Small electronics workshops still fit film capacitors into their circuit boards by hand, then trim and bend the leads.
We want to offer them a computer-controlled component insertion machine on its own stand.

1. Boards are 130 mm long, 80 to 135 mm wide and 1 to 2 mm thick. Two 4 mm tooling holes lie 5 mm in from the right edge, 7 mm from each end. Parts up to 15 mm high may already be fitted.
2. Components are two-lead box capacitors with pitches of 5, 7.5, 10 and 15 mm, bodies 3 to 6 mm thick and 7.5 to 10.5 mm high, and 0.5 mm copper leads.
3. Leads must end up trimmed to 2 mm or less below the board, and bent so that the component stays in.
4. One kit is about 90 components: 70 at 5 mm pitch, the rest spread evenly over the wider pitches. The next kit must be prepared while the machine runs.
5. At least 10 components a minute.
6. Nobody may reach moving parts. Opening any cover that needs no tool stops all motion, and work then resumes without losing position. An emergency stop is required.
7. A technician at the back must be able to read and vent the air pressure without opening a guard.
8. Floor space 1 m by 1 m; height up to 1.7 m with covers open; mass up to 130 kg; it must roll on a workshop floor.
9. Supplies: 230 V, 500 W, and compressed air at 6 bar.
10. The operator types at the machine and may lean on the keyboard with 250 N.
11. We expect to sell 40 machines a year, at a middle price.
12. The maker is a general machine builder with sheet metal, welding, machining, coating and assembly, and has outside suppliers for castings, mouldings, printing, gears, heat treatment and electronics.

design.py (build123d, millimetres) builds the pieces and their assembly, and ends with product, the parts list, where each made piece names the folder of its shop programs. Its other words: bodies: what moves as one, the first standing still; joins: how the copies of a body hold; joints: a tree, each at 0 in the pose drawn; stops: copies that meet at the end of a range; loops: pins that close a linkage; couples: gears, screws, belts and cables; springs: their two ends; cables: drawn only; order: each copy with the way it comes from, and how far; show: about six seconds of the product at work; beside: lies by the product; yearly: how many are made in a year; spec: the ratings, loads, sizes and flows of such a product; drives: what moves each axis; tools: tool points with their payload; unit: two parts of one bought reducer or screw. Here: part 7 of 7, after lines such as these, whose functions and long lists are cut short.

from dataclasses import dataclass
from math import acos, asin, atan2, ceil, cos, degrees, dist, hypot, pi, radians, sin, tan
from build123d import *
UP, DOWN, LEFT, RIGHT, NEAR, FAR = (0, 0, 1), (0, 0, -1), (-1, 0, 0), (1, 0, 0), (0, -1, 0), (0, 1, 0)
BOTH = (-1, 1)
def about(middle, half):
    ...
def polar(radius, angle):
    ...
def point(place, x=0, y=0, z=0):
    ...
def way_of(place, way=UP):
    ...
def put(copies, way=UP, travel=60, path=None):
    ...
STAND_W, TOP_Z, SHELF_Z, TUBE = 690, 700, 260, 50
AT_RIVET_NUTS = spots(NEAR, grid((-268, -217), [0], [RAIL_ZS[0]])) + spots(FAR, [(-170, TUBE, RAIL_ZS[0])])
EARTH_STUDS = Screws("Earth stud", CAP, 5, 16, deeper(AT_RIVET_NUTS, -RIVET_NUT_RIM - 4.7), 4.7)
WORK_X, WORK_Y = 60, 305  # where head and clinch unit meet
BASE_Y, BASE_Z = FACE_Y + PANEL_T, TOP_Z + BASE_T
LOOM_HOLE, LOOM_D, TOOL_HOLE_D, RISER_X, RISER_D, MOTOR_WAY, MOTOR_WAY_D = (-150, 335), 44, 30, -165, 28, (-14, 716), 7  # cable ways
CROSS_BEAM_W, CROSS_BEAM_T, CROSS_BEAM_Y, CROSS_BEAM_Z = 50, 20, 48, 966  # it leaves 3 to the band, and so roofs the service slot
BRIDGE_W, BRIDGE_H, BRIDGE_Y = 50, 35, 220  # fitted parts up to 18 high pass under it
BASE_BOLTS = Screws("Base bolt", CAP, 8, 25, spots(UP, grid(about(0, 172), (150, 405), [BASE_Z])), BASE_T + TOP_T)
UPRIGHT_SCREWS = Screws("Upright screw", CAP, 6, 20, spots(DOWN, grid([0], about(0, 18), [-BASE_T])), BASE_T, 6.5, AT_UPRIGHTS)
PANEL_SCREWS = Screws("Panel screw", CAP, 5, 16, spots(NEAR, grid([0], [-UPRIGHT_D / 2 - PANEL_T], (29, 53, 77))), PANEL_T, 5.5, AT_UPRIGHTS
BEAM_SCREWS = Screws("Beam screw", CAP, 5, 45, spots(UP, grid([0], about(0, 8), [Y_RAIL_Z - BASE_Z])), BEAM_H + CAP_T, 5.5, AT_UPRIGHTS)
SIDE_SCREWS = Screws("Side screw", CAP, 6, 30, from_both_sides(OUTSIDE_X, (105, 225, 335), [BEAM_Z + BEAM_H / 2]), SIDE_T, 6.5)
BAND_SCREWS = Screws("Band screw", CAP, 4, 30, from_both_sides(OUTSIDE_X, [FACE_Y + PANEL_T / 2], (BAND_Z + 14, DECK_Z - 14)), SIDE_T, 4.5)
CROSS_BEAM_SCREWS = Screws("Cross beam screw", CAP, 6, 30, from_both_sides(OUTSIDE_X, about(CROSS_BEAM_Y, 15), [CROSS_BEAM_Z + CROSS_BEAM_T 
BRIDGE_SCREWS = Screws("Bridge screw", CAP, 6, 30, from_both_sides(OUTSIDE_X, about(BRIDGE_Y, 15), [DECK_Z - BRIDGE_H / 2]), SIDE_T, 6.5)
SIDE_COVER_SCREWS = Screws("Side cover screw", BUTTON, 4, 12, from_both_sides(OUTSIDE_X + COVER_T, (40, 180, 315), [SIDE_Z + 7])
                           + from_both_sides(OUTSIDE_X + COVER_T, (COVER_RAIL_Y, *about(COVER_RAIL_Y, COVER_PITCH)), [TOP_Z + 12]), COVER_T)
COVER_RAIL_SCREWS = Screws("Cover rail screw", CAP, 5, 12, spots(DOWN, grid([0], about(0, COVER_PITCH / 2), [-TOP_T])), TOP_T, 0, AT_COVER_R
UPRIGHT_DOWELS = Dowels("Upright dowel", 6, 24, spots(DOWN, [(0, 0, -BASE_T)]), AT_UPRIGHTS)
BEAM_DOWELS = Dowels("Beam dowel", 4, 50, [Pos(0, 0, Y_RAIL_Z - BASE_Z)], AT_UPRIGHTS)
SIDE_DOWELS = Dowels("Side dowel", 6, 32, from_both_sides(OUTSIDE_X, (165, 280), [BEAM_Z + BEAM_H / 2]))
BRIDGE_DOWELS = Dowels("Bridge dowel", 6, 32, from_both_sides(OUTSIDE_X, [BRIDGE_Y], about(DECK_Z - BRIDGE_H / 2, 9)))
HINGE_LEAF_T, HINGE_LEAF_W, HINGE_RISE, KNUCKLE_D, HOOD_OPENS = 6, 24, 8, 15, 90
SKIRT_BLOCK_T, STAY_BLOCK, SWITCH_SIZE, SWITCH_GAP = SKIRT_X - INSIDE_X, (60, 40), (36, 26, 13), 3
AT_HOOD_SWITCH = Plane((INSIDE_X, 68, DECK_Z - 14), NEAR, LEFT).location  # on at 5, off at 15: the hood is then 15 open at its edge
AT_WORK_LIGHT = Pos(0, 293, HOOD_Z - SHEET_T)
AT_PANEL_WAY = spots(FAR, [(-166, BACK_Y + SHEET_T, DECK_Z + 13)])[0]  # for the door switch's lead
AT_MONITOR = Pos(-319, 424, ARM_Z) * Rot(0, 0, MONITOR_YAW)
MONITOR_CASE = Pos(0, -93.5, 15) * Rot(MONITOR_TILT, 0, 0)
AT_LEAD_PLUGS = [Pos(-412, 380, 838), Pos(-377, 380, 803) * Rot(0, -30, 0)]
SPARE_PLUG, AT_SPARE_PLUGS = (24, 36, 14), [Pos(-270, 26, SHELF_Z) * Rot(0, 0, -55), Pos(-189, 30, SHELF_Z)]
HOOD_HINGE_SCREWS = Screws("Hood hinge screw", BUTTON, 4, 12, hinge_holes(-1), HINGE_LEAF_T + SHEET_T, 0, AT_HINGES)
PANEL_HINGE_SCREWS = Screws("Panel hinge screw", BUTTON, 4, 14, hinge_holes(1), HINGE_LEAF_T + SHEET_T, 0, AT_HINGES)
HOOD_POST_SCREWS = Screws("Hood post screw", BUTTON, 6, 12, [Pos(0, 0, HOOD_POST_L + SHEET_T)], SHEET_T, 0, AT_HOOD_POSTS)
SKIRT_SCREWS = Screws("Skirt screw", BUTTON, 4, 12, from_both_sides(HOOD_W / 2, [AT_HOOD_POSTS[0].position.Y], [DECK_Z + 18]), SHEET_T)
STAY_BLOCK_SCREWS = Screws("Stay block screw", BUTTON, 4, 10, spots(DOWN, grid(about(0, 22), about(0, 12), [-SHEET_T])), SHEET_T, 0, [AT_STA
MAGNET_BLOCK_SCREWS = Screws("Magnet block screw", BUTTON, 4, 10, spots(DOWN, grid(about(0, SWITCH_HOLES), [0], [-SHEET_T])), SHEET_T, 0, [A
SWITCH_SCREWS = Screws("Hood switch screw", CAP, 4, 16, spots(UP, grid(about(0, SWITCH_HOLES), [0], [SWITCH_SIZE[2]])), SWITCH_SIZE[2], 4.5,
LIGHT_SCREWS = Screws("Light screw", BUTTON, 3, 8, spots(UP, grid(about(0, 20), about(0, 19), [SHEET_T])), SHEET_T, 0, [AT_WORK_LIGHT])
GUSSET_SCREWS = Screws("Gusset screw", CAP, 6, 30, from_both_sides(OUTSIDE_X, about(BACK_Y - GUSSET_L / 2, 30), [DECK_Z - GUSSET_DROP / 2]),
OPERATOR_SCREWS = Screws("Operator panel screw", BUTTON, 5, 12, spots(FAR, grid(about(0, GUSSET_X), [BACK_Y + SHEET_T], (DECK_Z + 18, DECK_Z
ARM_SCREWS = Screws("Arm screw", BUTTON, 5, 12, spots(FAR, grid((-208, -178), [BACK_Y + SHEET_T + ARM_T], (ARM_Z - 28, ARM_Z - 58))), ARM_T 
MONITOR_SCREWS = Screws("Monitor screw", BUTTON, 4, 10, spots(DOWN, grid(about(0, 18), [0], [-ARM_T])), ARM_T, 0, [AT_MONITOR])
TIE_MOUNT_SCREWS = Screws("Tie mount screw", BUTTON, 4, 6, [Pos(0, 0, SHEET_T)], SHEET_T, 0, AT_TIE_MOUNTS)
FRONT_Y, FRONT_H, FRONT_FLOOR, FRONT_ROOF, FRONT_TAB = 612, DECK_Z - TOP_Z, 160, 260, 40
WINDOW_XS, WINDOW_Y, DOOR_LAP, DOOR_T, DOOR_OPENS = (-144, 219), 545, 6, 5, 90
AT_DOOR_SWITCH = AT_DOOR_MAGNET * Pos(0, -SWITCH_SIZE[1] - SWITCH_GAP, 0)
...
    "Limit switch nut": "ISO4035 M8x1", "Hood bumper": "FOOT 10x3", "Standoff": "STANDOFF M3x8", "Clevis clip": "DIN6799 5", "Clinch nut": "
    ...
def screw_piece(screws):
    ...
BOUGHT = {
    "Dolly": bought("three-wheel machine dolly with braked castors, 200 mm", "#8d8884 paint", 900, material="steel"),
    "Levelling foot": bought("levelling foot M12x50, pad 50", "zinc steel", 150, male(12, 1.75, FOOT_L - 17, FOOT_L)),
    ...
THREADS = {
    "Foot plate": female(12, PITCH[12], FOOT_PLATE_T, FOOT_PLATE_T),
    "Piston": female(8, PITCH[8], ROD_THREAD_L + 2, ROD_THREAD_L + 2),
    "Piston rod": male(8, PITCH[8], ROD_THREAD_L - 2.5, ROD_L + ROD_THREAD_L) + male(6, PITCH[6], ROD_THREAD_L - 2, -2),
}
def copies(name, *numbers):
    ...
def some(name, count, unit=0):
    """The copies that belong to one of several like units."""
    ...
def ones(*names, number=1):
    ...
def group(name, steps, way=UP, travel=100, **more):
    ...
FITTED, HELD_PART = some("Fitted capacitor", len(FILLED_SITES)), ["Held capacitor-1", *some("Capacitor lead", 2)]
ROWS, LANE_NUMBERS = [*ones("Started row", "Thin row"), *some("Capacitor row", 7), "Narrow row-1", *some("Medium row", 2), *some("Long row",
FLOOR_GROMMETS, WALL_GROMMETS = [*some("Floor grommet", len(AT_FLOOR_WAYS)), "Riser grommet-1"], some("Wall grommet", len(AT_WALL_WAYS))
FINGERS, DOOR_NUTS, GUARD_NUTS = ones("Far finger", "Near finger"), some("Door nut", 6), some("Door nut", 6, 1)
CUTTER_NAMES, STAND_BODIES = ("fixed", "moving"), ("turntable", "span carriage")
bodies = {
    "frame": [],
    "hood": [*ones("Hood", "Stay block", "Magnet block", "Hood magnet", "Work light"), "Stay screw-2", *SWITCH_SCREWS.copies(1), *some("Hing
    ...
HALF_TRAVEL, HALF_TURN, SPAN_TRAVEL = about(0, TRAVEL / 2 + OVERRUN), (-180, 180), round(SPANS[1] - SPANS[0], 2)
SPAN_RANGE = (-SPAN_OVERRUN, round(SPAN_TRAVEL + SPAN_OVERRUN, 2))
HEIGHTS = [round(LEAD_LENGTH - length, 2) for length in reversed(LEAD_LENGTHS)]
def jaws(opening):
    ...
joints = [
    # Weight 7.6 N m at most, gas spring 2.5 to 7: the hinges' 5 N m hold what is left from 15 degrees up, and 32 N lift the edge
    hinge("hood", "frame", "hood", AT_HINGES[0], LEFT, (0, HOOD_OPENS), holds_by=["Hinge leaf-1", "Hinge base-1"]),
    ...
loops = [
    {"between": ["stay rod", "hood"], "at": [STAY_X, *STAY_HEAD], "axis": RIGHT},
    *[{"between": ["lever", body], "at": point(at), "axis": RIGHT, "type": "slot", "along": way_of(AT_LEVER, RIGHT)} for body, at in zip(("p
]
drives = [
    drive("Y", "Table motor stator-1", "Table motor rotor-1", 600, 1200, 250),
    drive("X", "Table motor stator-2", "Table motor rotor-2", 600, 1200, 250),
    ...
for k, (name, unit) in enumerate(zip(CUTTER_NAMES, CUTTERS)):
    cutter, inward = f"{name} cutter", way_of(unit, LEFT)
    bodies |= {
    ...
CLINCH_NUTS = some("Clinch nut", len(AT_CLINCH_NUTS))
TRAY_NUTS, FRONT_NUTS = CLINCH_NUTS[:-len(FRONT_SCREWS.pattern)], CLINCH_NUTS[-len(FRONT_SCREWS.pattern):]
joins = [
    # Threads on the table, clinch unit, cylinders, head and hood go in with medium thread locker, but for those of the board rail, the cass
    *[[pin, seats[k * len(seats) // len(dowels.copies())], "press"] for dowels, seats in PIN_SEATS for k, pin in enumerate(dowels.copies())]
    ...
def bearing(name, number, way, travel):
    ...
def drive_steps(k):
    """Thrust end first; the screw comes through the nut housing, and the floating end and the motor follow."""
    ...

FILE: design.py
def cutter_steps(k):
    n, out, inward = k + 1, way_of(CUTTERS[k], RIGHT), way_of(CUTTERS[k], LEFT)
    motor = lambda m: put(ones("Gearmotor", "Gearmotor shaft", number=m), out, 20)
    crank = lambda m: [bearing("Crank bearing", m, inward, 15), put(f"Eccentric-{m}", inward, 15), put(f"Eccentric set screw-{m}", way_of(CUTTERS[k] * AT_ECCENTRICS[(m - 1) % 2], RIGHT), 14)]
    return [
        put(f"Cutter stand-{n}"), *HEIGHT_RAIL_PINS.steps(k), motor(2 * n), *HEIGHT_MOTOR_SCREWS.steps(k), *crank(2 * n),
        put(f"Height rail-{n}", inward, 10), *HEIGHT_RAIL_SCREWS.steps(k), put(f"Height block-{n}", UP, 55),
        *group(f"cutter slide {n}", [put(f"Cutter slide-{n}"), put(f"Cutter pivot-{n}", out, 15), put(some("Cutter dowel", 2, k), inward, 15), *SLIDE_PINS.steps(k), motor(2 * n - 1), *SWEEP_MOTOR_SCREWS.steps(k),
                                     *crank(2 * n - 1), put(f"Outer cutter-{n}", inward, 15), put(f"Inner cutter-{n}", inward, 10), *INNER_CUTTER_SCREWS.steps(k), put(f"Cutter link-{n}", inward, 10), *LINK_SCREWS.steps(k),
                                     put(f"Scrap spout-{n}", inward, 15), *SPOUT_SCREWS.steps(k)], inward, 60),
        *SLIDE_SCREWS.steps(k),
    ]


def pinned(n, path):
    return [put(f"Clevis pin-{n}", path=path), put(f"Clevis clip-{n}", way_of(AT_CLEVIS_PINS[n - 1], RIGHT), 12)]


def clinched(names):
    return [put(name, way_of(AT_CLINCH_NUTS[CLINCH_NUTS.index(name)]), 5) for name in names]


def earthed(n):
    """A toothed washer and a nut on a stud; the lead's ring lug between them is not drawn."""
    return [put(f"Case earth {name}-{n}", way_of(AT_EARTH_WASHERS[n - 1]), 15) for name in ("washer", "nut")]


def earth_stud(n, at):
    below_apron = [[20 * v for v in way_of(at)], [0, 0, -60], [0, -150, 0]]
    return [put(f"Rivet nut-{n}", path=below_apron), *group(f"earth stud {n}", [put(f"Earth stud-{n}"), put(f"Earth nut-{n}", way_of(at, DOWN), 18)], path=below_apron)]


def stretched(copy):
    return {"put": [copy], "in_place": "opened"}


order = [
    *group("stand", [
        put("Leg-1"), put("Cross rail-1", RIGHT), put("Leg-2", RIGHT), put(copies("Side rail", 2, 4), FAR), put(copies("Leg", 3, 4), FAR), put("Cross rail-3", FAR),
        put(some("Foot plate", 4), DOWN), put("Shelf-1", UP, 450), put(["Apron rail-1", "Cross rail-2"]), put(copies("Side rail", 1, 3)), put("Stand top-1"),
        *[step for k in range(1, 5) for step in group(f"foot {k}", [put(f"Levelling foot-{k}"), put(f"Foot nut-{k}")], DOWN, 40)],
        *[step for k, at in enumerate(AT_RIVET_NUTS, 1) for step in earth_stud(k, at)]]),
    put(some("Dolly", 4), DOWN, 50), put(some("Cover rail", 2), UP, 10), put(COVER_RAIL_SCREWS.copies(), path=[[0, 0, -70], [0, -450, 0]]),
    *group("base", [put("Base plate-1"), put("Grommet-1", UP, 20), *group("lift stop", [put("Lift stop-1"), put("Lift stop nut-1", DOWN, 18)], UP, 15), put(some("Upright", 4)), *UPRIGHT_DOWELS.steps(), *UPRIGHT_SCREWS.steps()]),
    *BASE_BOLTS.steps(), put(some("Base nut", 4), path=[[0, 0, -70], [0, -450, 0]]),
    put("Lower panel-1", NEAR), *PANEL_SCREWS.steps(0), *PANEL_SCREWS.steps(1), put("Exhaust fitting-1", FAR, 10), put(ones("Silencer", "Cable sleeve"), NEAR, 15),
    *group("Y nut", [put("Y nut housing-1"), put("Y arm-1", LEFT), *Y_HOUSING_SCREWS.steps()]),
    *drive_steps(0),
    put("End panel-1", FAR), *PANEL_SCREWS.steps(2), *PANEL_SCREWS.steps(3),
    *group("lever", [put("Lever post-1"), *group("bushed lever", [put("Lever-1"), put("Lever bush-1", LEFT, 12)], LEFT, 10), *LEVER_PIVOT.steps()]), *LEVER_POST_SCREWS.steps(),
    *group("lift rods", [put("Rod foot-1"), put(some("Lift rod", 2), UP, 25), put(some("Rod set screw", 2), RIGHT, 12)]), *ROD_FOOT_DOWELS.steps(), *ROD_FOOT_SCREWS.steps(),
    *group("clinch unit", [
        put("Carriage-1"), put(some("Ball bushing", 2), UP, 75), *BUSHING_SCREWS.steps(), put("Clevis-2", DOWN, 10), *CLEVIS_SCREW.steps(), put("Turn home switch-1", UP, 15), put("Home switch nut-1", UP, 15),
        bearing("Spindle bearing", 1, UP, 55), put("Bearing spacer-1", UP, 50), put("Inner spacer-1", UP, 50), bearing("Spindle bearing", 2, UP, 12), put("Spindle cap-1"), *SPINDLE_CAP_SCREWS.steps(),
        put(ones("Turn motor", "Turn motor rotor"), DOWN, 80), *TURN_MOTOR_SCREWS.steps(), put("Turn pinion-1", UP, 20), put("Pinion set screw-1", way_of(AT_PINION, RIGHT), 10),
        put("Spindle-1", UP, 75), put("Nut collar-1", DOWN, 20), put("Spindle nut-1", DOWN, 12), put("Spindle grommet-1", DOWN, 15), put("Pinion guard-1", UP, 25), *PINION_GUARD_SCREWS.steps(), put("Turn wheel-1", UP, 20),
        *group("turntable", [put("Turntable-1"), *FIXED_STAND_DOWELS.steps(), *SPAN_RAIL_PINS.steps(), put("Span rail-1"), *SPAN_RAIL_SCREWS.steps(), put("Span stop-1"), put("Span block-1", RIGHT, 75), put("Span stop-2"),
                             put("Span bracket-1"), *SPAN_BRACKET_SCREWS.steps(), put(ones("Span motor", "Span screw"), LEFT, 70), *SPAN_MOTOR_SCREWS.steps()], UP, 20),
        *TURNTABLE_SCREWS.steps(), put("Scrap funnel-1"), *FUNNEL_SCREWS.steps(),
        *group("moving cutter", [*cutter_steps(1), *MOVING_STAND_PINS.steps(), put("Span nut-1", LEFT, 15), *SPAN_NUT_SCREWS.steps()], path=[[0, 0, 0.01], [45, 0, 0], [0, 0, 40]]), *MOVING_STAND_SCREWS.steps(),
        put("Pedestal-1"), *group("fixed cutter", cutter_steps(0), path=[[0, 0, STAND_T + 1], [-80, 0, 0]]), *FIXED_STAND_SCREWS.steps(),
        *[step for n in (1, 2) for step in group(f"board post {n}", [put(f"Board post-{n}"), put(ones("Plunger", "Plunger pin", number=n), UP, 15), put(f"Plunger nut-{n}", UP, 25)], UP, 145)]], UP, 120),
    *pinned(2, [[18, 0, 0], [0, -50, 0], [0, 0, 300]]),
    put("Valve island-1"), *VALVE_SCREWS.steps(),
    *group("manifold", [put("Manifold-1"), put("Shut-off valve-1", LEFT, 10), put("Air elbow-1", LEFT, 10), put("Air elbow-2", RIGHT, 10), put(ones("Bleed valve", "Bleed knob"), UP, 10), put("Gauge elbow-1", FAR, 10), put(ones("Gauge", "Gauge dial"), UP, 10)]),

    *MANIFOLD_SCREWS.steps(),
    put(some("Upright cap", 4)), put("Grease nipple-1", UP, 10), put(ones("Left beam", "Right beam")), *BEAM_DOWELS.steps(), *BEAM_SCREWS.steps(),
    *Y_RAIL_PINS.steps(), put(some("Y rail", 2)), *Y_RAIL_SCREWS.steps(), put(copies("Y block", 1, 3), FAR, 320), put(copies("Y block", 2, 4), FAR, 160),
    *group("Y stage", [put("Y stage-1"), put("Stage cable clamp-1", DOWN, 10), *CLAMP_SCREWS.steps(0), put("X motor mount-1"), *X_MOUNT_SCREWS.steps(), *X_RAIL_PINS.steps(), put(some("X rail", 2)), *X_RAIL_SCREWS.steps(),
                       put(copies("X block", 1, 3), RIGHT, 280), put(copies("X block", 2, 4), RIGHT, 130)]),
    *Y_BLOCK_SCREWS.steps(), *Y_ARM_SCREWS.steps(),
    *group("X frame", [put("X frame-1"), put("X nut housing-1"), *X_HOUSING_SCREWS.steps()]), *X_BLOCK_SCREWS.steps(),
    *drive_steps(1), put("Screw guard-1"), *GUARD_SCREWS.steps(),
    put("Board rail-1"), *group("datum rail", [put("Datum rail-1"), put(ones("Datum pin", "Diamond pin"), UP, 10)]), *DATUM_RAIL_DOWELS.steps(), *BOARD_RAIL_SCREWS.steps(),
    put("Bed rest-1"), *BED_REST_SCREWS.steps(), *CASSETTE_PINS.steps(), put("Cassette bed-1"),
    put("Circuit board-1"), put(FITTED, UP, 10), *[put(ones("Clamp post", "Clamp arm", number=n), UP, 10) for n in range(1, 5)],
    *group("cassette", [put("Cassette-1"), put(ROWS, FAR, 110), *[step for n, run in zip(LANE_NUMBERS, FOLLOWER_RUNS) for step in group(
        f"follower {n}", [put(f"Follower-{n}"), put(f"Follower spring-{n}", UP, 12)], path=[[0, run - 0.2, 0], [0, 0, 25]])]], UP, 40), *CASSETTE_SCREWS.steps(),
    *[step for name, way, dowels in zip(("Left side plate", "Right side plate"), (LEFT, RIGHT), SIDE_DOWELS.steps()) for step in group(name.lower(), [put(f"{name}-1"), dowels], way, 60)], *SIDE_SCREWS.steps(),
    *group("lift cylinder", [
        put("Cylinder head-1"), put("Head elbow-1", UP, 8), put(some("Short post", 4)), put("Hanger-1"), *POST_SCREWS.steps(),
        *group("barrel", [put("Barrel-1"), stretched("Barrel ring-1")], DOWN, 12),
        *group("piston", [put("Piston-1"), stretched("Bore ring-2"), stretched("Piston magnet-1"), put("Piston cushion-1", UP, 5), put("Piston rod-1", DOWN, 15)], DOWN, 60),
        put(some("Tie post", 4), DOWN, 50), put(some("Reed switch", 2), DOWN, 50),
        *group("end cap", [put("End cap-1"), stretched("Rod seal-1"), stretched("Bore ring-1"), put("Rod bush-1", DOWN, 12), put("Flow control-1", RIGHT, 8), put("Rod sleeve-1", DOWN, 12), *ROD_SLEEVE_SCREWS.steps()], DOWN, 100), *TIE_SCREWS.steps(),
        *group("rod guide", [put("Rod guide-1"), put("Guide bush-1", UP, 15)], DOWN, 40), put("Clevis-1", DOWN, 15),
        put("Cross beam-1", UP, 10), *HANGER_SCREWS.steps(), put(ones("Left pane", "Right pane"), FAR, 25), *PANE_TOP_SCREWS.steps()], UP, 310),
    *CROSS_BEAM_SCREWS.steps(), *GUIDE_SCREWS.steps(), *pinned(1, [[70, 0, 0], [0, 0, 75], [0, -100, 0]]),
    *group("guard floor", [put("Guard floor-1"), *[put(copy, way_of(at), 10) for copy, at in zip(FLOOR_GROMMETS, (*AT_FLOOR_WAYS, AT_RISER_WAY))]], path=[[0, 75, 0], [0, 0, 260]]),
    *[step for k, side in enumerate(BOTH) for step in (put(f"Guard strip-{k + 1}", (side, 0, 0), 95), put(STRIP_SCREWS.copies(k), path=[[0, 15, 0], [100 * side, 0, 0]]))],
    put("Pane screw-1", path=[[0, -14, 0], [0, 0, 60], [0, -100, 0]]), put(copies("Pane screw", 2, 3), NEAR, 100),  # the first passes over the shut-off valve
    *PANE_END_SCREWS.steps(), put(some("Pane nut", 5), path=[[0, 20, 0], [0, 0, 260]]),
    put("Band-1", NEAR, 20), *BAND_SCREWS.steps(),
    *group("head", [
        put("Bridge-1"), put("Riser cable clamp-1", NEAR, 10), *CLAMP_SCREWS.steps(1), put("Head plate-1", FAR), *HEAD_PLATE_DOWELS.steps(), *HEAD_PLATE_SCREWS.steps(),
        *RAM_RAIL_PINS.steps(), put("Ram rail-1", FAR), *RAM_RAIL_SCREWS.steps(),
        *group("ram", [
            put("Ram-1"), *RAM_PINS.steps(), put("Ram block-1", NEAR, 20), *RAM_SCREWS.steps(), put(ones("Head motor", "Head motor rotor"), UP, 25), *HEAD_MOTOR_SCREWS.steps(),
            *group("gripper", [put(["Gripper-1", *some("Jaw", 2)]), put("Gripper hub-1"), *HUB_SCREWS.steps()], DOWN, 15), *FLANGE_SCREWS.steps(),
            *group("pusher", [put("Pusher foot-1"), put(some("Pusher spring", 2)), put("Stem guide-1"), *PUSHER_STEMS.steps()], RIGHT, 40), *STEM_GUIDE_SCREWS.steps(),
            put(FINGERS, DOWN, 35), *FINGER_DOWELS.steps(), *FINGER_SCREWS.steps(), put(HELD_PART, LEFT, 20)], UP, 110),
        *group("ram cylinder", [put("Ram mount-1"), put("Ram stop bush-1", UP, 12), put(ones("Ram cylinder", "Ram piston"), UP, 20), *RAM_CYLINDER_SCREWS.steps()]), *RAM_MOUNT_SCREWS.steps(), *RAM_ROD_SCREW.steps(),
        *RAM_STOP_SCREW.steps(), put("Ram stop nut-1", DOWN, 15)]),
    *BRIDGE_DOWELS.steps(), *BRIDGE_SCREWS.steps(),
    put("Side cover-1", LEFT, 10), put("Side cover-2", RIGHT, 10), *SIDE_COVER_SCREWS.steps(),
    put("Hood switch-1", UP, 40), *SWITCH_SCREWS.steps(0),
    *group("hood and panel", [
        put("Operator panel-1"), put("Cable sleeve-2", FAR, 15), put(some("Tie mount", 2), NEAR, 30), *TIE_MOUNT_SCREWS.steps(),
        put("Monitor arm-1", FAR), *ARM_SCREWS.steps(), put(some("Arm nut", 4), NEAR, 10),
        put([*some("Hinge base", 2), *some("Hinge leaf", 2)]), put(some("Gusset", 2), NEAR, 30), *OPERATOR_SCREWS.steps(), *PANEL_HINGE_SCREWS.steps(), put(some("Panel hinge nut", 2), path=[[0, 0, -10], [0, -120, 0]]),
        *group("hood", [put("Hood-1"), put(some("Hood post", 2), DOWN, 10), *HOOD_POST_SCREWS.steps(), *SKIRT_SCREWS.steps(), put(some("Hood bumper", 2), DOWN, 5), put("Work light-1", DOWN, 10), *LIGHT_SCREWS.steps(),
                        put(ones("Stay block", "Magnet block"), DOWN, 130), *STAY_BLOCK_SCREWS.steps(), *MAGNET_BLOCK_SCREWS.steps(), put("Hood magnet-1", DOWN, 30), *SWITCH_SCREWS.steps(1)], NEAR, 40),
        *HOOD_HINGE_SCREWS.steps(), put(some("Hood hinge nut", 4), path=[[0, 0, -10], [0, -130, 0], [0, 0, -200]]), put(ones("Stay tube", "Stay rod"), RIGHT, 10), put("Stay screw-2", RIGHT, 30)], UP, 210),
    *GUSSET_SCREWS.steps(), put("Stay screw-1", path=[[100, 0, 0], [0, 0, -30], [0, 330, 0], [0, 0, 300]]), put("Monitor-1"), *MONITOR_SCREWS.steps(),
    put(some("Lead plug", 2), LEFT, 20),  # they come moulded on the monitor's leads
    *group("table guard", [
        put("Table guard-1"), put("Guard side-1", LEFT, 10), put("Guard side-2", RIGHT, 10), put(["Stop button-1", *some("Push button", 3), *some("Data socket", 2)], FAR, 45), put(some("Button nut", len(AT_CONTROLS)), NEAR, 300),
        put(["Wall stiffener-1", *WALL_GROMMETS], NEAR, 300), put("Keyboard shelf-1", FAR, 10), *DESK_SCREWS.steps(), put(some("Keyboard shelf nut", 4), path=[[0, 20, 0], [0, 0, -150]]),
        put("Keyboard-1", FAR, 130), *KEYBOARD_SCREWS.steps(), put("Regulator-1", FAR, 160), *REGULATOR_SCREWS.steps(), *[put(ones("Gauge", "Gauge dial", number=n), FAR, 110) for n in (2, 3)],
        put(some("Door pad", 3), UP, 10), put("Door switch-1", UP, 20), *DOOR_SWITCH_SCREWS.steps(),
        *group("door", [put("Guard door-1"), put([*some("Door hinge base", 2), *some("Door hinge leaf", 2)]), put(ones("Door magnet", "Door knob")), *DOOR_HINGE_SCREWS.steps(), *DOOR_MAGNET_SCREWS.steps(), *KNOB_SCREW.steps(),
                        put(DOOR_NUTS, DOWN, 10)], UP, 30),
        *GUARD_HINGE_SCREWS.steps(), put(GUARD_NUTS, path=[[0, 0, -15], [0, -300, 0]])], FAR, 310), *TABLE_GUARD_SCREWS.steps(),
    *group("controller", [
        put("Case tray-1"), put(some("Standoff", 2 * len(IO_HOLES)), DOWN, 12), *clinched(TRAY_NUTS), put("Fan-1", RIGHT, 10), *FAN_SCREWS.steps(),
        put(ones("Motor supply", "Control supply"), NEAR, 200), *MOTOR_SUPPLY_SCREWS.steps(), *CONTROL_SUPPLY_SCREWS.steps(), put(some("IO board", 2), UP, 20), put(IO_SCREWS.copies(), path=[[0, 0, 30], [0, -200, 0]]),
        put(ones("Mains inlet", "Cable entry"), LEFT, 45), *INLET_SCREWS.steps(), *ENTRY_SCREWS.steps(), *CASE_EARTH.steps(),
        put(copies("Case earth washer", 3, 4), path=[[10, 0, 0], [0, 0, 70], [0, -200, 0]]), put("Earth bar-1", path=[[10, 0, 0], [0, 0, 70], [0, -200, 0]]),
        put([*some("Stepper drive", 5), *ones("Servo drive", "DIN rail")], NEAR, 100), *DRIVE_SCREWS.steps(), *DIN_RAIL_SCREWS.steps(), put(some("DIN rail nut", 2), NEAR, 10),
        put("Safety relay-1", RIGHT, 130), put("Contactor-1", RIGHT, 110), put("Contactor-2", RIGHT, 60),  # their clips also snap on and off from the front
        *group("case front", [put("Case front-1"), *clinched(FRONT_NUTS), put("Case earth stud-2", RIGHT, 12), *earthed(2), put("Bezel-1", RIGHT, 10), *BEZEL_SCREWS.steps(),
                              put("Computer-1", LEFT, 50), *COMPUTER_SCREWS.steps()], RIGHT, 50), *FRONT_SCREWS.steps(),
        *group("case cover", [put("Case cover-1"), put("Case earth stud-1", NEAR, 12), *earthed(1)], NEAR, 30), *CASE_COVER_SCREWS.steps(),
        put(some("Foam strip", 2), NEAR, 10), put("Foam spine-1", NEAR, 30), put("Loom plug-1", LEFT, 20), *LOOM_PLUG_SCREWS.steps()], NEAR, 300),
    put("Scrap bin-1", FAR, 200), put(some("Spare plug", 2), path=[[0, 0, 5], [0, -80, 0]]),
    *[step for k in (1, 2) for step in group(f"setting post {k}", [put(f"Setting post-{k}"), *SETTING_SCREWS.steps(k - 1)], FAR if k == 2 else NEAR, 60)], put("Hex key-1", UP, 5),
]


def both_cutters(joint, value):
    return {f"{name} cutter {joint}": value for name in CUTTER_NAMES}


def insertion(x, y, turn):
    """The table brings a pair of holes under the head; the clinch unit rises, the leads go in, the pusher seats the part, and both leads are cut and bent."""
    return [
        {"move": {"X": -x, "Y": -y, "tool turn": turn, "head turn": turn, "cutter span": 0, **both_cutters("height", 0), **jaws(0)}, "seconds": 0.6},
        {"move": {"lift": LIFT}, "seconds": 0.2}, {"move": {"ram": RAM_STROKE}, "seconds": 0.2}, {"move": jaws(JAW_RELEASE), "seconds": 0.1}, {"move": {"pusher": -SEATING}, "seconds": 0.1},
        {"move": both_cutters("sweep", SWEEP), "seconds": 0.15}, {"move": both_cutters("sweep", 0), "seconds": 0.15},
        {"move": {"lift": 0, "ram": 0, "pusher": 0}, "seconds": 0.25},
    ]


# ================================================================ Cables and tubes
GREY, PALE, DARK, EARTH = "#85888c rubber", "#d9d6c8 rubber", "black rubber", "#7fae2a rubber"
RED, BLUE, ORANGE = "#e0381c rubber", "#3f8fd8 rubber", "#c8622a rubber"


def cable(d, finish, *corners, radius=5):
    """Straight runs, their corners rounded to so many diameters. A name among the corners is the body that carries those after it."""
    bodies, points, body = [], [], "frame"
    for corner in corners:
        if isinstance(corner, str):
            body = corner
        else:
            bodies.append(body)
            points.append(Vector(corner))
    legs = [b - a for a, b in zip(points, points[1:])]
    turns = [0, *(tan(radians(a.get_angle(b)) / 2) for a, b in zip(legs, legs[1:])), 0]
    through = [(bodies[0], points[0], legs[0])]
    for k in range(1, len(legs)):
        setback = turns[k] * min(radius * d, *(legs[j].length / (turns[j] + turns[j + 1] + 1e-9) for j in (k - 1, k)))
        through += [(bodies[k], points[k] - legs[k - 1].normalized() * setback, legs[k - 1]), (bodies[k], points[k] + legs[k].normalized() * setback, legs[k])]
    through.append((bodies[-1], points[-1], legs[-1]))
    kept = [a for a, b in zip(through, through[1:]) if (a[1] - b[1]).length > 1] + through[-1:]
    return {"d": d, "finish": finish, "through": [[body, [round(v, 2) for v in at], [round(v, 3) for v in way.normalized()]] for body, at, way in kept]}


def in_bundle(k, middle, spacing):
    """Where the k-th cable of a round bundle lies."""
    x, y = polar(spacing * (k + 0.5) ** 0.5, 137.5 * k)
    return middle[0] + x, middle[1] + y


def terminal(unit, x, y, z, clear=35):
    """A terminal that faces along a unit's z, and a point in front of it."""
    return [point(unit, x, y, z), point(unit, x, y, z + clear)]


def drive_terminal(k, upper=False, x=0, y=0):
    at, depth = (AT_SERVO_DRIVE, SERVO_DRIVE_D) if k == 5 else (AT_STEPPER_DRIVES[k], STEPPER_DRIVE_D)
    return terminal(at, x, y + DRIVE_H / 4 * (1 if upper else -1), depth + TERMINAL_H)


def supply_terminal(at, x, output=True):
    return terminal(at, x, 35 if output else -35, SUPPLY_D + TERMINAL_H, 28)


def relay_terminal(x, y):
    return terminal(AT_SAFETY_RELAY, x, y, RELAY_D + TERMINAL_H, 25)


def contactor_terminal(k, x, y):
    return terminal(AT_CONTACTORS[k], x, y, CONTACTOR_D + TERMINAL_H, 60)


def earth_terminal(k):
    return terminal(AT_EARTH_BAR, EARTH_WAYS[k], 0, EARTH_BAR[2] + 2, 25)


def motor_plug(socket, clear=12):
    """The last two points of a motor's lead."""
    return reversed(terminal(socket, 0, 0, SOCKET_H, clear))


def computer_socket(y, z):
    return terminal(AT_COMPUTER * Plane((COMPUTER_XS[0], y, z), NEAR, LEFT).location, 0, 0, 0, 28)


def io_terminal(board, x, y):
    return terminal(AT_IO_BOARDS[board], x, y, IO_T + 8, 62)


def io_input(k):
    return io_terminal(k // 8, IO_CHANNEL_XS[k % 8], -IO_TERMINAL_Y)


def io_output(k):
    return io_terminal(k // 8, IO_CHANNEL_XS[k % 8], IO_TERMINAL_Y)


def link(d, finish, start, *rest):
    """A wire within the case, from one terminal to another."""
    return cable(d, finish, *start, *rest[:-1], *reversed(rest[-1]))


def out_of_case(way, start):
    x, y = ENTRY_WAYS[way]
    return [*start, point(AT_ENTRY, x, y, -70), point(AT_LOOM_PLUG, x, y, PLUG_L + 2), point(AT_ENTRY, x, y, 66 + 10 * (way % 4))]


def loom(way, start, wide=False):
    """Out of the case, round a spare loop on the shelf, and up through the grommet."""
    a, b, z = sin(2.4 * way), cos(1.7 * way), SHELF_Z + 6 + 6 * (way % 7)
    x, y = in_bundle(way, LOOM_HOLE, 3.5)
    loop = [(-180 + 22 * b, 86 + 16 * a, z), (-276 + 8 * a, 80 + 16 * b, z), (-315 + 14 * b, 190 + 40 * a, z + 12)] if wide else [(-200 + 25 * b, 115 + 30 * a, z), (-262 + 18 * a, 120 + 30 * b, z)]
    return [*out_of_case(way, start), (-200 + 25 * a, 200 + 15 * b, z + 6), *loop, (-255 + 22 * b, 320 + 40 * a, z + 8), (x - 35, y, 470), (x, y, 620), (x, y, BASE_Z + 45)]


def riser(k, *bow):
    """Under the inner guard, up through its floor and the cross beam, and over the table to the bridge."""
    x, y = in_bundle(k, (RISER_X, CROSS_BEAM_Y), 3.3)
    rise = y - CROSS_BEAM_Y
    bow = [(x, y, 812), *bow, (x, y, 915)] if bow else []
    return [(x, 150, 785 + rise), (x, 110, 750 + rise), (x, y, 750 + rise), *bow, (x, y, RISER_Z - rise), (x, BRIDGE_Y + 8 - rise, RISER_Z - rise)]


def into_slot(way, k):
    """Clear of the Y arm, under the inner guard, and up through one of the grommets in its floor."""
    x, y = (middle + aside for middle, aside in zip(FLOOR_WAYS[way], polar(2.6, 120 * k)))
    lane, z = -88 - 5 * k, 745 + 5 * k - 14 * way
    return [(lane, 125, z), (lane, y, z), (x, y, z), (x, y, 806)]


def to_regulator(k, y):
    """Along the table guard's wall, and through it."""
    port = AT_REGULATOR * Pos(REGULATOR_PORT_XS[k], 0, REGULATOR_ZS[0] - 4)
    return [(port.position.X, y, REGULATOR_Z), point(port)]


def to_valves(k, y):
    """From the wall over the end panel and the valve island, and down to a port in its front."""
    port = terminal(AT_VALVES * Pos(VALVE_PORT_XS[k], 0, 11) * Rot(90, 0, 0), 0, 0, 40, 50)
    x, front, _ = port[1]
    return [(x, y, REGULATOR_Z), (x, 475, 815), (x, front, 815), *reversed(port)]


def to_stage(k):
    """A hanging loop that follows the Y stage, and the way up through its window."""
    x = RISER_X + 7 * (k - 1)
    return [(x, LOOM_HOLE[1], 790), (x, 200, 800), "Y stage", (x, 200, 915), (x, 385, 915), (x, 385, 1000)]


def to_turntable(k, start):
    """These hang free behind the case, where they can twist, and rise through the spindle round the scrap hose."""
    x, y = WORK_X + SPINDLE_WAYS[k][0], WORK_Y + SPINDLE_WAYS[k][1]
    return [*out_of_case(27 + k, start), (-200, y + 20, 400 + 6 * k), (x - 50, y + 20, 400 + 6 * k), (x - 50, y, 520), (x, y, 620), "turntable", (x, y, 735), (x, y, TURNTABLE_Z - 3), (x, y, TURNTABLE_Z + 7)]


def to_controls(k, at, depth):
    """Over the end panel and under the stage, to the back of a button or socket."""
    x, y, z = -185 + 5 * k, 545 - 5 * k, 830
    return [(x, 400, z), (x, y, z), *([(at.position.X, y, z)] if abs(at.position.X - x) > 60 else []), *reversed(terminal(at * Rot(180, 0, 0), 0, 0, depth, FRONT_Y - y - depth))]


def valve_port(x, y):
    return terminal(AT_VALVES, x, y, 51, 35)


TURNTABLE_Z, MOTOR_SOCKETS = ON_TURNTABLE.position.Z, [at * GEARMOTOR_SOCKET for at in AT_GEARMOTORS]
INLET_BACK = [terminal(AT_INLET * Rot(180, 0, 0), x, y, 38, 30) for x, y in ((-6, -12), (6, -12), (0, 12))]
MONITOR_LEADS = [point(AT_MONITOR * MONITOR_CASE, x, 14, -1) for x in about(0, 12)]

# 230 V, fused at 4 A in the inlet, to both supplies. The earth bar has one terminal each for inlet, both supplies, cover, front and stand, and bites into the tray.
# 48 V 7.3 A, motor supply: through one pole of both contactors, in series, to five 5 A stepper drives for Y and X (3 A each), tool turn (1.7 A), head turn (1 A) and span (0.7 A).
# Each motor has one cable with its encoder's cores in it. The encoders of the stepping motors are absolute, so that no axis is homed; the limit switches only catch an overrun.
# 24 V 8.4 A, control supply: computer, fan, safety relay, coils, valves, both I/O boards, light, monitor and the logic of all six drives, 3.5 A. That logic is fed ahead of the contactors,
# so the drives go on counting while the door is open. Through a second pole of both contactors it feeds the servo drive of the four cutter motors (0.7 A each, 1.1 at their peak,
# two at a time) and, by the head's slip ring, of the gripper (0.3 A). With both sweeps stalled at the drive's limit of 2 A it is 7.8 A in all.
# Inputs of the I/O boards: four limit switches, the turntable's home switch, the reed switches of lift and ram, start and stop buttons, the pressure switch, the safety relay's state.
# Outputs: two valves, the work light. The rest are spare. Keyboard and memory stick reach the computer by the two USB sockets.
# Stop button, hood switch and door switch, two channels each, go to the safety relay. It takes the enable from all six drives, and drops both contactors and the dump valve;
# check valves hold the ram. It resets by its button only if the mirror contacts of both contactors have closed. The computer stays on, and is told.
# The machine's cables part from the case at the loom plug, and end in keyed plugs at their motors.
# A cable to a sensor, valve, button or supply carries all of its cores; its plug or ferrules are not drawn
# Air at 0.6 MPa: hose, lockable shut-off valve, manifold with gauge and bleed valve, filter-regulator, valve island; 0.5 MPa to the ram, 0.2 from the second regulator to the lift, and back to the silencer.
cables = [
    # Mains and earth
    cable(7, DARK, point(AT_INLET, 0, -13, -10), (-215, 162, 302), (-262, 70, 290), (-262, -16, 284), (-190, -28, 190), (-135, -40, 115), (-160, -40, 4), (-215, -100, 4), radius=20),
    link(5, GREY, INLET_BACK[0], (20, 205, 350), supply_terminal(AT_SUPPLY_24, -15, False)),
    link(5, GREY, INLET_BACK[1], supply_terminal(AT_SUPPLY_48, 15, False)),
    link(3, EARTH, INLET_BACK[2], (-45, 200, 300), earth_terminal(0)),
    link(3, EARTH, earth_terminal(1), (-60, 170, 345), terminal(AT_COVER_STUD, 0, 0, STUD_L, 20)),
    link(3, EARTH, earth_terminal(2), (-50, 212, 290), (200, 212, 290), terminal(AT_FRONT_STUD, 0, 0, STUD_L, 22)),
    link(3, EARTH, earth_terminal(3), (-50, 216, 315), (110, 216, 315), supply_terminal(AT_SUPPLY_24, 0, False)),
    link(3, EARTH, earth_terminal(4), supply_terminal(AT_SUPPLY_48, -15, False)),
    cable(3, EARTH, *out_of_case(34, earth_terminal(5)), (-190, 150, 520), *reversed(terminal(EARTH_STUDS.places[2], 0, 0, 5, 40))),
    cable(3, PALE, *terminal(ARM_SCREWS.places[1], 0, 0, 2.7, 27), (-338, 385, 1072), (-348, 385, 1015), (-350, 385, 829), (-368, 385, 690), (-368, 385, 610), (-250, 330, 570),
          *reversed(terminal(EARTH_STUDS.places[2], 0, 0, 5, 70)), radius=12),  # it bonds the cabinet to the stand
    # Supplies and signals within the case
    link(4, RED, supply_terminal(AT_SUPPLY_48, 20), (70, 160, 430), contactor_terminal(1, -12, -20)),
    link(3.5, RED, supply_terminal(AT_SUPPLY_24, 21), (185, 140, 440), contactor_terminal(1, 0, -20)),
    *[link(d, RED, contactor_terminal(1, x, 20), contactor_terminal(0, -x, 20)) for d, x in ((4, -12), (3.5, 0))],
    *[link(3.5, RED, contactor_terminal(0, 12, -20), (100, 128, 470 - 4 * k), (AT_STEPPER_DRIVES[k].position.X, 150, 470 - 4 * k), drive_terminal(k, y=-9)) for k in range(5)],
    link(3.5, RED, contactor_terminal(0, 0, -20), (110, 125, 560), drive_terminal(5, True, y=8)),
    link(3.5, RED, supply_terminal(AT_SUPPLY_24, 15), computer_socket(70, -20)),
    link(3, RED, supply_terminal(AT_SUPPLY_24, 6), (140, 135, 450), relay_terminal(-3, -34)),
    *[link(2, finish, supply_terminal(AT_SUPPLY_24, -3 + 3 * k), (-60, 130, 480 + 3 * k), terminal(AT_FAN * Rot(180, 0, 0), 24 - 3 * k, 24, 25 + CASE_T, 15)) for k, finish in enumerate((RED, DARK))],
    *[link(3, RED, supply_terminal(AT_SUPPLY_24, -21 + 6 * k), io_terminal(k, IO_SUPPLY_X, 0)) for k in (0, 1)],
    *[link(3, BLUE, relay_terminal(-3 + 6 * k, 22), (140, 125 - 5 * k, 570), contactor_terminal(k, 15, 27)) for k in (0, 1)],  # coil and mirror contact
    link(3, BLUE, relay_terminal(3, -34), io_input(12)),
    *[link(2.5, BLUE, start, drive_terminal(k, True, 4 - 8 * (k % 2), -9)) for k, start in zip(range(5, -1, -1), [relay_terminal(-3, 34), *(drive_terminal(k, True, 8 * (k % 2) - 4, -9) for k in range(5, 0, -1))])],  # enable
    link(2.5, RED, supply_terminal(AT_SUPPLY_24, 10.5), (165, 150, 430), (95, 135, 530), drive_terminal(5, True, 6, 12)),  # the drives' logic
    *[link(2.5, RED, drive_terminal(k + 1, True, -6, 12), drive_terminal(k, True, 6, 12)) for k in range(5)],
    *[link(3.5, GREY, drive_terminal(k, True), (130, 118 + 4 * k, 575), (165, 118, 500 - 6 * k), computer_socket(16, 20 - 10 * k)) for k in range(6)],
    *[link(5, GREY, computer_socket(50 + 25 * k, -50), io_terminal(k, IO_HEADER_X, 0)) for k in (0, 1)],
    # Table
    cable(5.5, DARK, *loom(0, drive_terminal(0, y=6)), (-189, 290, 716), (-189, 48, 716), (MOTOR_WAY[0], 48, MOTOR_WAY[1]), (MOTOR_WAY[0], -44, MOTOR_WAY[1]), (MOTOR_WAY[0], -49, 720), radius=4),
    cable(3, GREY, *loom(1, io_input(0), True), (-189, 280, 722), (-189, 170, 722), *into_slot(1, 1), (-19, 40, 836), (*FLOOR_WAYS[2], 836), (*FLOOR_WAYS[2], 770), (-10, FLOOR_WAYS[2][1], 770),
          point(AT_SENSORS[0], z=SENSOR_AHEAD - SENSOR_L), radius=10),
    cable(3, PALE, *loom(2, io_input(1), True), (-10, 341, 770), point(AT_SENSORS[1], z=SENSOR_AHEAD - SENSOR_L)),
    cable(5.5, DARK, *loom(3, drive_terminal(1, y=6)), *to_stage(0), (-183, 430, 996), (-183, X_DRIVE.position.Y - MOTOR_SQUARE / 2, 996)),
    cable(3, PALE, *loom(4, io_input(2), True), *to_stage(1), (-105, 450, 1018), (-105, 497, 1018), point(AT_SENSORS[2], z=SENSOR_AHEAD - SENSOR_L)),
    cable(3, PALE, *loom(5, io_input(3), True), *to_stage(2)[:-1], (-158, 385, 966), (-158, 453, 964), (-100, 453, 964), (-100, 514, 972), (-85, 514, 992), (201, 514, 992), (201, 497, 1018), point(AT_SENSORS[3], z=SENSOR_AHEAD - SENSOR_L)),
    # Clinch unit
    cable(4.5, DARK, *loom(6, drive_terminal(2, y=6)), (-70, 400, 745), "carriage", (10, 400, 743), *motor_plug(AT_TURN_MOTOR * stepper_socket(42, NEMA17_L), 27)),
    cable(3, PALE, *loom(7, io_input(4), True), (-60, 325, 718), (41, 335, 718), "carriage", point(AT_CARRIAGE * HOME_SPOT, z=-81), point(AT_CARRIAGE * HOME_SPOT, z=HOME_AHEAD - HOME_L)),
    cable(3, DARK, *to_turntable(0, drive_terminal(5, x=-5, y=8)), (78, 325, 842), (80, 362, 840), "span carriage", (118, 366, 850), *motor_plug(MOTOR_SOCKETS[3], 18)),
    cable(3, DARK, *to_turntable(1, drive_terminal(5, x=5, y=8)), (72, 321, 841), (72, 368, 838), "moving cutter slide", (100, 372, 880), *motor_plug(MOTOR_SOCKETS[2], 18)),
    cable(3, DARK, *to_turntable(2, drive_terminal(3, y=6)), (38, 318, 842), (30, 342, 838), *motor_plug(AT_SPAN_STATOR * stepper_socket(28, NEMA11_L), 9)),
    cable(3, DARK, *to_turntable(3, drive_terminal(5, x=-5)), (41, 285, 842), (38, 244, 840), *motor_plug(MOTOR_SOCKETS[1], 18)),
    cable(3, DARK, *to_turntable(4, drive_terminal(5, x=5)), (50, 286, 841), (46, 240, 838), "fixed cutter slide", (20, 238, 880), *motor_plug(MOTOR_SOCKETS[0], 18)),
    # The scrap hose is pushed on the funnel's neck, and hangs loose in the bin
    cable(HOSE_D, PALE, "turntable", point(ON_TURNTABLE, z=FUNNEL_ZS[0] - 4), (WORK_X, WORK_Y, 735), "frame", (WORK_X, WORK_Y, 560), point(AT_BIN, z=BIN_SIZE[2] + 90), point(AT_BIN, z=BIN_SIZE[2] - 20), radius=15),
    # The drawn-out end of each follower's spring
    *[cable(0.2, "stainless steel", f"follower {n}", point(at * COIL_SPOT, z=COIL_D / 2), "X frame", point(AT_CASSETTE * Pos(x, 1, 0.5), *SPRING_PEG)) for n, at, x in zip(LANE_NUMBERS, AT_FOLLOWERS, LANE_XS)],
    cable(3, "#6a6480 rubber", *loom(8, io_input(5)), (-85, 270, 790), (-85, 165, 790), *into_slot(0, 1), (-52, 62, 848), (-13, 66, 915), point(AT_REEDS[0], 21, 25), point(AT_REEDS[0], 21, 5), radius=15),
    cable(3, ORANGE, *loom(9, io_input(6)), (-80, 270, 785), (-80, 175, 785), *into_slot(1, 0), (-20, 48, 836), (40, 68, 818), (90, 68, 818), (*FLOOR_WAYS[3], 818), (*FLOOR_WAYS[3], 765),
          (115, 125, 765), (100, 125, 810), (62, 112, 840), point(AT_REEDS[1], 21, 25), point(AT_REEDS[1], 21, 5), radius=15),
    *[cable(3, PALE, *loom(way, start, True), *reversed(terminal(AT_VALVES * Pos(x, 0, 33) * Rot(-90, 0, 0), 0, 0, 42, 30)))
      for x, way, start in zip(VALVE_XS, (10, 11, 20, 21), (io_input(7), relay_terminal(3, 34), *map(io_output, range(2))))],
    # Head and operator panel
    cable(3.5, DARK, *loom(12, drive_terminal(4, y=6)), *riser(0), (-40, 270, 1080), "ram", (10, WORK_Y, 1135), *motor_plug(AT_HEAD_MOTOR * HEAD_SOCKETS[0], 8)),
    cable(3, DARK, *loom(22, drive_terminal(5, y=-8)), *riser(10), (-50, 285, 1070), "ram", *motor_plug(AT_HEAD_MOTOR * HEAD_SOCKETS[1], 35)),
    cable(3, DARK, "gripper", point(AT_HUB, HUB_WAY_X, 0, HUB_H + HEAD_FLANGE_L), point(AT_HUB, HUB_WAY_X, 0, -6)),
    *[cable(3, DARK, *loom(way, io_input(8 + k)), *riser(place), (x, 225, 1070), (x, 230, z), (x, 277.5, z)) for k, (way, place, x, z) in enumerate(((13, 1, 94, 1157), (23, 12, 102, 1132)))],
    cable(4, GREY, *loom(14, relay_terminal(-3, -22)), *to_controls(5, AT_STOP_BUTTON, 38)),
    cable(4, PALE, *loom(24, relay_terminal(-3, -15)), *riser(2, (-190, 34, 838), (-185, 32, 868)), point(AT_PANEL_WAY, z=-40), point(AT_DOOR_SWITCH, SWITCH_SIZE[0] / 2, 0, 8)),
    cable(4, GREY, *loom(15, relay_terminal(3, -15)), *riser(3), (190, 205, 1058), (223.5, 170, 1050), *reversed(terminal(AT_HOOD_SWITCH * Pos(0, 0, 6.5) * Rot(0, -90, 0), 0, 0, SWITCH_SIZE[0] / 2, 30))),
    cable(3, DARK, *loom(16, io_output(8)), *riser(4), (-165, 320, 1135), "hood", (-110, 305, 1167), point(AT_WORK_LIGHT, -25, 12, -7.5)),
    *[cable(3, DARK, *loom(17 + k, start), *to_controls(2 + k, at, 38)) for k, (at, start) in enumerate(zip(AT_PUSH_BUTTONS, (io_input(10), io_input(11), relay_terminal(3, -28))))],
    *[cable(4, DARK, *loom(25 + k, computer_socket(110, 20 + 20 * k)), *to_controls(1 - k, at, 24)) for k, at in enumerate(AT_DATA_SOCKETS)],
    cable(3, PALE, *terminal(AT_DATA_SOCKETS[0], 0, 0, -6, 40), point(AT_KEYBOARD, -KEYBOARD[0] / 2 - 30, -40, 30), *reversed(terminal(AT_KEYBOARD * Pos(0, -30, 9) * Rot(0, -90, 0), 0, 0, KEYBOARD[0] / 2, 20))),
    # Monitor: video and supply
    cable(4, PALE, *out_of_case(32, computer_socket(110, -5)), (-230, 215, 300), (-330, 130, 385), (-440, 120, 265), (-400, 120, 130), (-355, 200, 270), (-350, 350, 600), (-398, 380, 729),
          point(AT_LEAD_PLUGS[0], z=-48), point(AT_LEAD_PLUGS[0], z=48), (-402, 380, 925), (-418, 380, 1025), (-409, 380, 1088), MONITOR_LEADS[0], radius=25),
    cable(4, PALE, *out_of_case(33, supply_terminal(AT_SUPPLY_24, -9)), (-195, 150, 310), (-180, 20, 305), (-255, 30, 300), (-240, 140, 350), (-375, 200, 330), (-353, 370, 690),
          point(AT_LEAD_PLUGS[1], z=-46), point(AT_LEAD_PLUGS[1], z=46), (-401, 386, 975), MONITOR_LEADS[1], radius=18),
    # Air
    cable(8, PALE, (-270, -100, 4), (-194, -90, 239), (-176, -70, 382), (-165, -55, 517), (-157, -45, 644), (-158, -42, 730), point(AT_ELBOWS[0], 52, 0, 9.7), point(AT_ELBOWS[0], 22, 0, 9.7), radius=30),
    cable(8, DARK, point(AT_ELBOWS[1], 22, 0, 9.7), (SUPPLY_WAY_X, 575, RIM_SCREW_Z), *to_regulator(0, 575)),
    *[cable(d, DARK, *reversed(to_regulator(k + 1, y)), *to_valves(k, y)) for k, (d, y) in enumerate(((8, 555), (6, 535)))],
    cable(8, DARK, point(AT_VALVES, VALVE_PORT_XS[2], -40, 11), point(AT_VALVES, VALVE_PORT_XS[2], -90, 11), (43, 115, 718), point(AT_EXHAUST, z=50), point(AT_EXHAUST, z=22)),
    cable(4, RED, *valve_port(VALVE_XS[2], -19), (-100, 160, 798), *into_slot(0, 0), (-39, 64, 835), (-17, 66, 880), *reversed(terminal(AT_CYLINDER_HEAD * HEAD_PORT * Pos(0, 0, 8.4) * ALONG, 0, 0, 14, 30)), radius=15),
    cable(4, BLUE, *valve_port(VALVE_XS[2], -7), (-108, 165, 804), *into_slot(0, 2), (-37, 60, 826), (6, 66, 854), (24, 68, 828), (66, 68, 826), (78, 63, 796),
          *reversed(terminal(AT_FLOW_CONTROL * Pos(0, 0, 11) * ALONG, 0, 0, 13, 36)), radius=15),
    *[cable(4, DARK, *valve_port(VALVE_XS[3], y), *riser(8 + k), (150 + 6 * k, 228, 1066), *reversed(terminal(AT_RAM_CYLINDER * Pos(0, 0, z) * ALONG, 0, 0, 26.5, 26 + 6 * k))) for k, (y, z) in enumerate(zip((-19, -7), RAM_PORT_ZS))],
    # The spare data lead on the shelf
    cable(4, PALE, point(AT_SPARE_PLUGS[0], 0, 26, 7), point(AT_SPARE_PLUGS[0], 0, 50, 7), (-222, 62, 318), (-189, 82, 312), point(AT_SPARE_PLUGS[1], 0, 50, 7), point(AT_SPARE_PLUGS[1], 0, 26, 7), radius=6),
]


product = {
    "name": "HT-7PC component insertion machine",
    "yearly": 40,
    "pieces": {
        **{name: {"folder": name.lower().replace(" ", "_"), "material": material, "finish": finish, **({"threads": THREADS[name]} if name in THREADS else {})} for material, finish, names in MADE for name in names},
        **{name: {"bought": size} for name, size in STANDARD.items()},
        **{screws.name: screw_piece(screws) for screws in SCREW_SETS},
        **BOUGHT,
    },
    "bodies": bodies, "joins": joins, "joints": joints, "loops": loops, "drives": drives, "order": order,
    "stops": [
        {"joint": "hood", "at": HOOD_OPENS, "between": ["Stay rod-1", "Stay tube-1"]},
        {"joint": "door", "at": DOOR_OPENS, "between": ["Door hinge leaf-1", "Door hinge base-1"]},
        {"joint": "pusher", "at": PUSHER_TRAVEL[0], "between": ["Pusher stem-1", "Stem guide-1"]}, {"joint": "pusher", "at": PUSHER_TRAVEL[1], "between": ["Pusher foot-1", "Gripper-1"]},
        {"joint": "ram", "at": RAM_STROKE, "between": ["Ram stop screw-1", "Ram stop bush-1"]},
        *[{"joint": axis, "at": at, "between": [f"{axis} nut housing-1", f"Buffer-{2 * k + end}"]} for k, axis in enumerate("YX") for end, at in enumerate(HALF_TRAVEL, 1)],
        {"joint": "lift", "at": LIFT, "between": ["Clevis-1", "Lift stop-1"]},
        *[{"joint": "cutter span", "at": at, "between": ["Span block-1", f"Span stop-{end}"]} for end, at in enumerate(SPAN_RANGE, 1)],
    ],
    "springs": [{"copy": f"Pusher spring-{n}", "from": ["pusher", point(at)], "to": ["gripper", point(at, z=PUSHER_SPRING["fitted_length"])]} for n, at in enumerate(AT_PUSHER_SPRINGS, 1)],
    "couples": [
        *[{"follows": f"{axis} screw", "drive": axis, "ratio": -360 / SCREW_LEAD, "between": [f"Ball screw-{k}", f"Ball nut-{k}"], "unit": True} for k, axis in enumerate("YX", 1)],
        {"follows": "span screw", "drive": "cutter span", "ratio": -360 / SPAN_LEAD, "between": ["Span screw-1", "Span nut-1"], "unit": True},
        {"follows": "turn pinion", "drive": "tool turn", "ratio": -WHEEL_TEETH / PINION_TEETH, "between": ["Turn pinion-1", "Turn wheel-1"]},
    ],
    "tools": [{"on": "X frame-1", "at": point(AT_BOARD), "payload_kg": 2}, {"on": "Gripper-1", "at": point(AT_HELD_PART), "payload_kg": 0.02}, {"on": "Inner cutter-1", "at": point(AT_TOOL), "payload_kg": 0.1}],
    "show": [
        {"move": {"hood": HOOD_OPENS, "X": -LANE_XS[0], "Y": -PICK_Y, "head turn": -90, "cutter span": SPAN_TRAVEL, "tool turn": -90, **both_cutters("height", HEIGHTS[0]), **jaws(JAW_RELEASE),
                  "pusher": round(BED_T + RIDGE_H - BOARD_T - SEATING, 1)}, "seconds": 1.1},
        {"move": {"ram": RAM_STROKE}, "seconds": 0.2}, {"move": jaws(0), "seconds": 0.1}, {"move": {"ram": 0}, "seconds": 0.2}, {"move": {"pusher": 0}, "seconds": 0.1},
        {"move": {"X": -LEAD_DIE_ROWS[0][0], "Y": -LEAD_DIE_Y, "head turn": 90}, "seconds": 0.6}, {"move": {"ram": RAM_STROKE}, "seconds": 0.15}, {"move": {"ram": 0}, "seconds": 0.15},
        *insertion(*BOARD_SITES[-1], 0), *insertion(*CROSS_SITE, 90),
        {"move": {"X": 0, "Y": TRAVEL / 2, "tool turn": 0, "head turn": 0, **jaws(0)}, "seconds": 0.6}, {"move": {"door": DOOR_OPENS}, "seconds": 0.6},
    ],
    "cables": cables,
    "beside": [*some("Setting post", 2), *SETTING_SCREWS.copies(), "Hex key-1", *some("Spare plug", 2)],
    "spec": {"grams": 115000, "volts": 230, "watts": 500,
             "loads": [{"in": "Barrel-1", "bar": 6}, {"on": "Keyboard shelf-1", "newtons": 250, "way": list(DOWN), "at": point(AT_DESK, 0, DESK_D - 5)}],
             "flows": [{"of": "air", "bar": 6, "in": point(AT_ELBOWS[0], 20, 0, 9.7), "out": point(AT_ELBOWS[1], 20, 0, 9.7), "bore": 4}]},
}
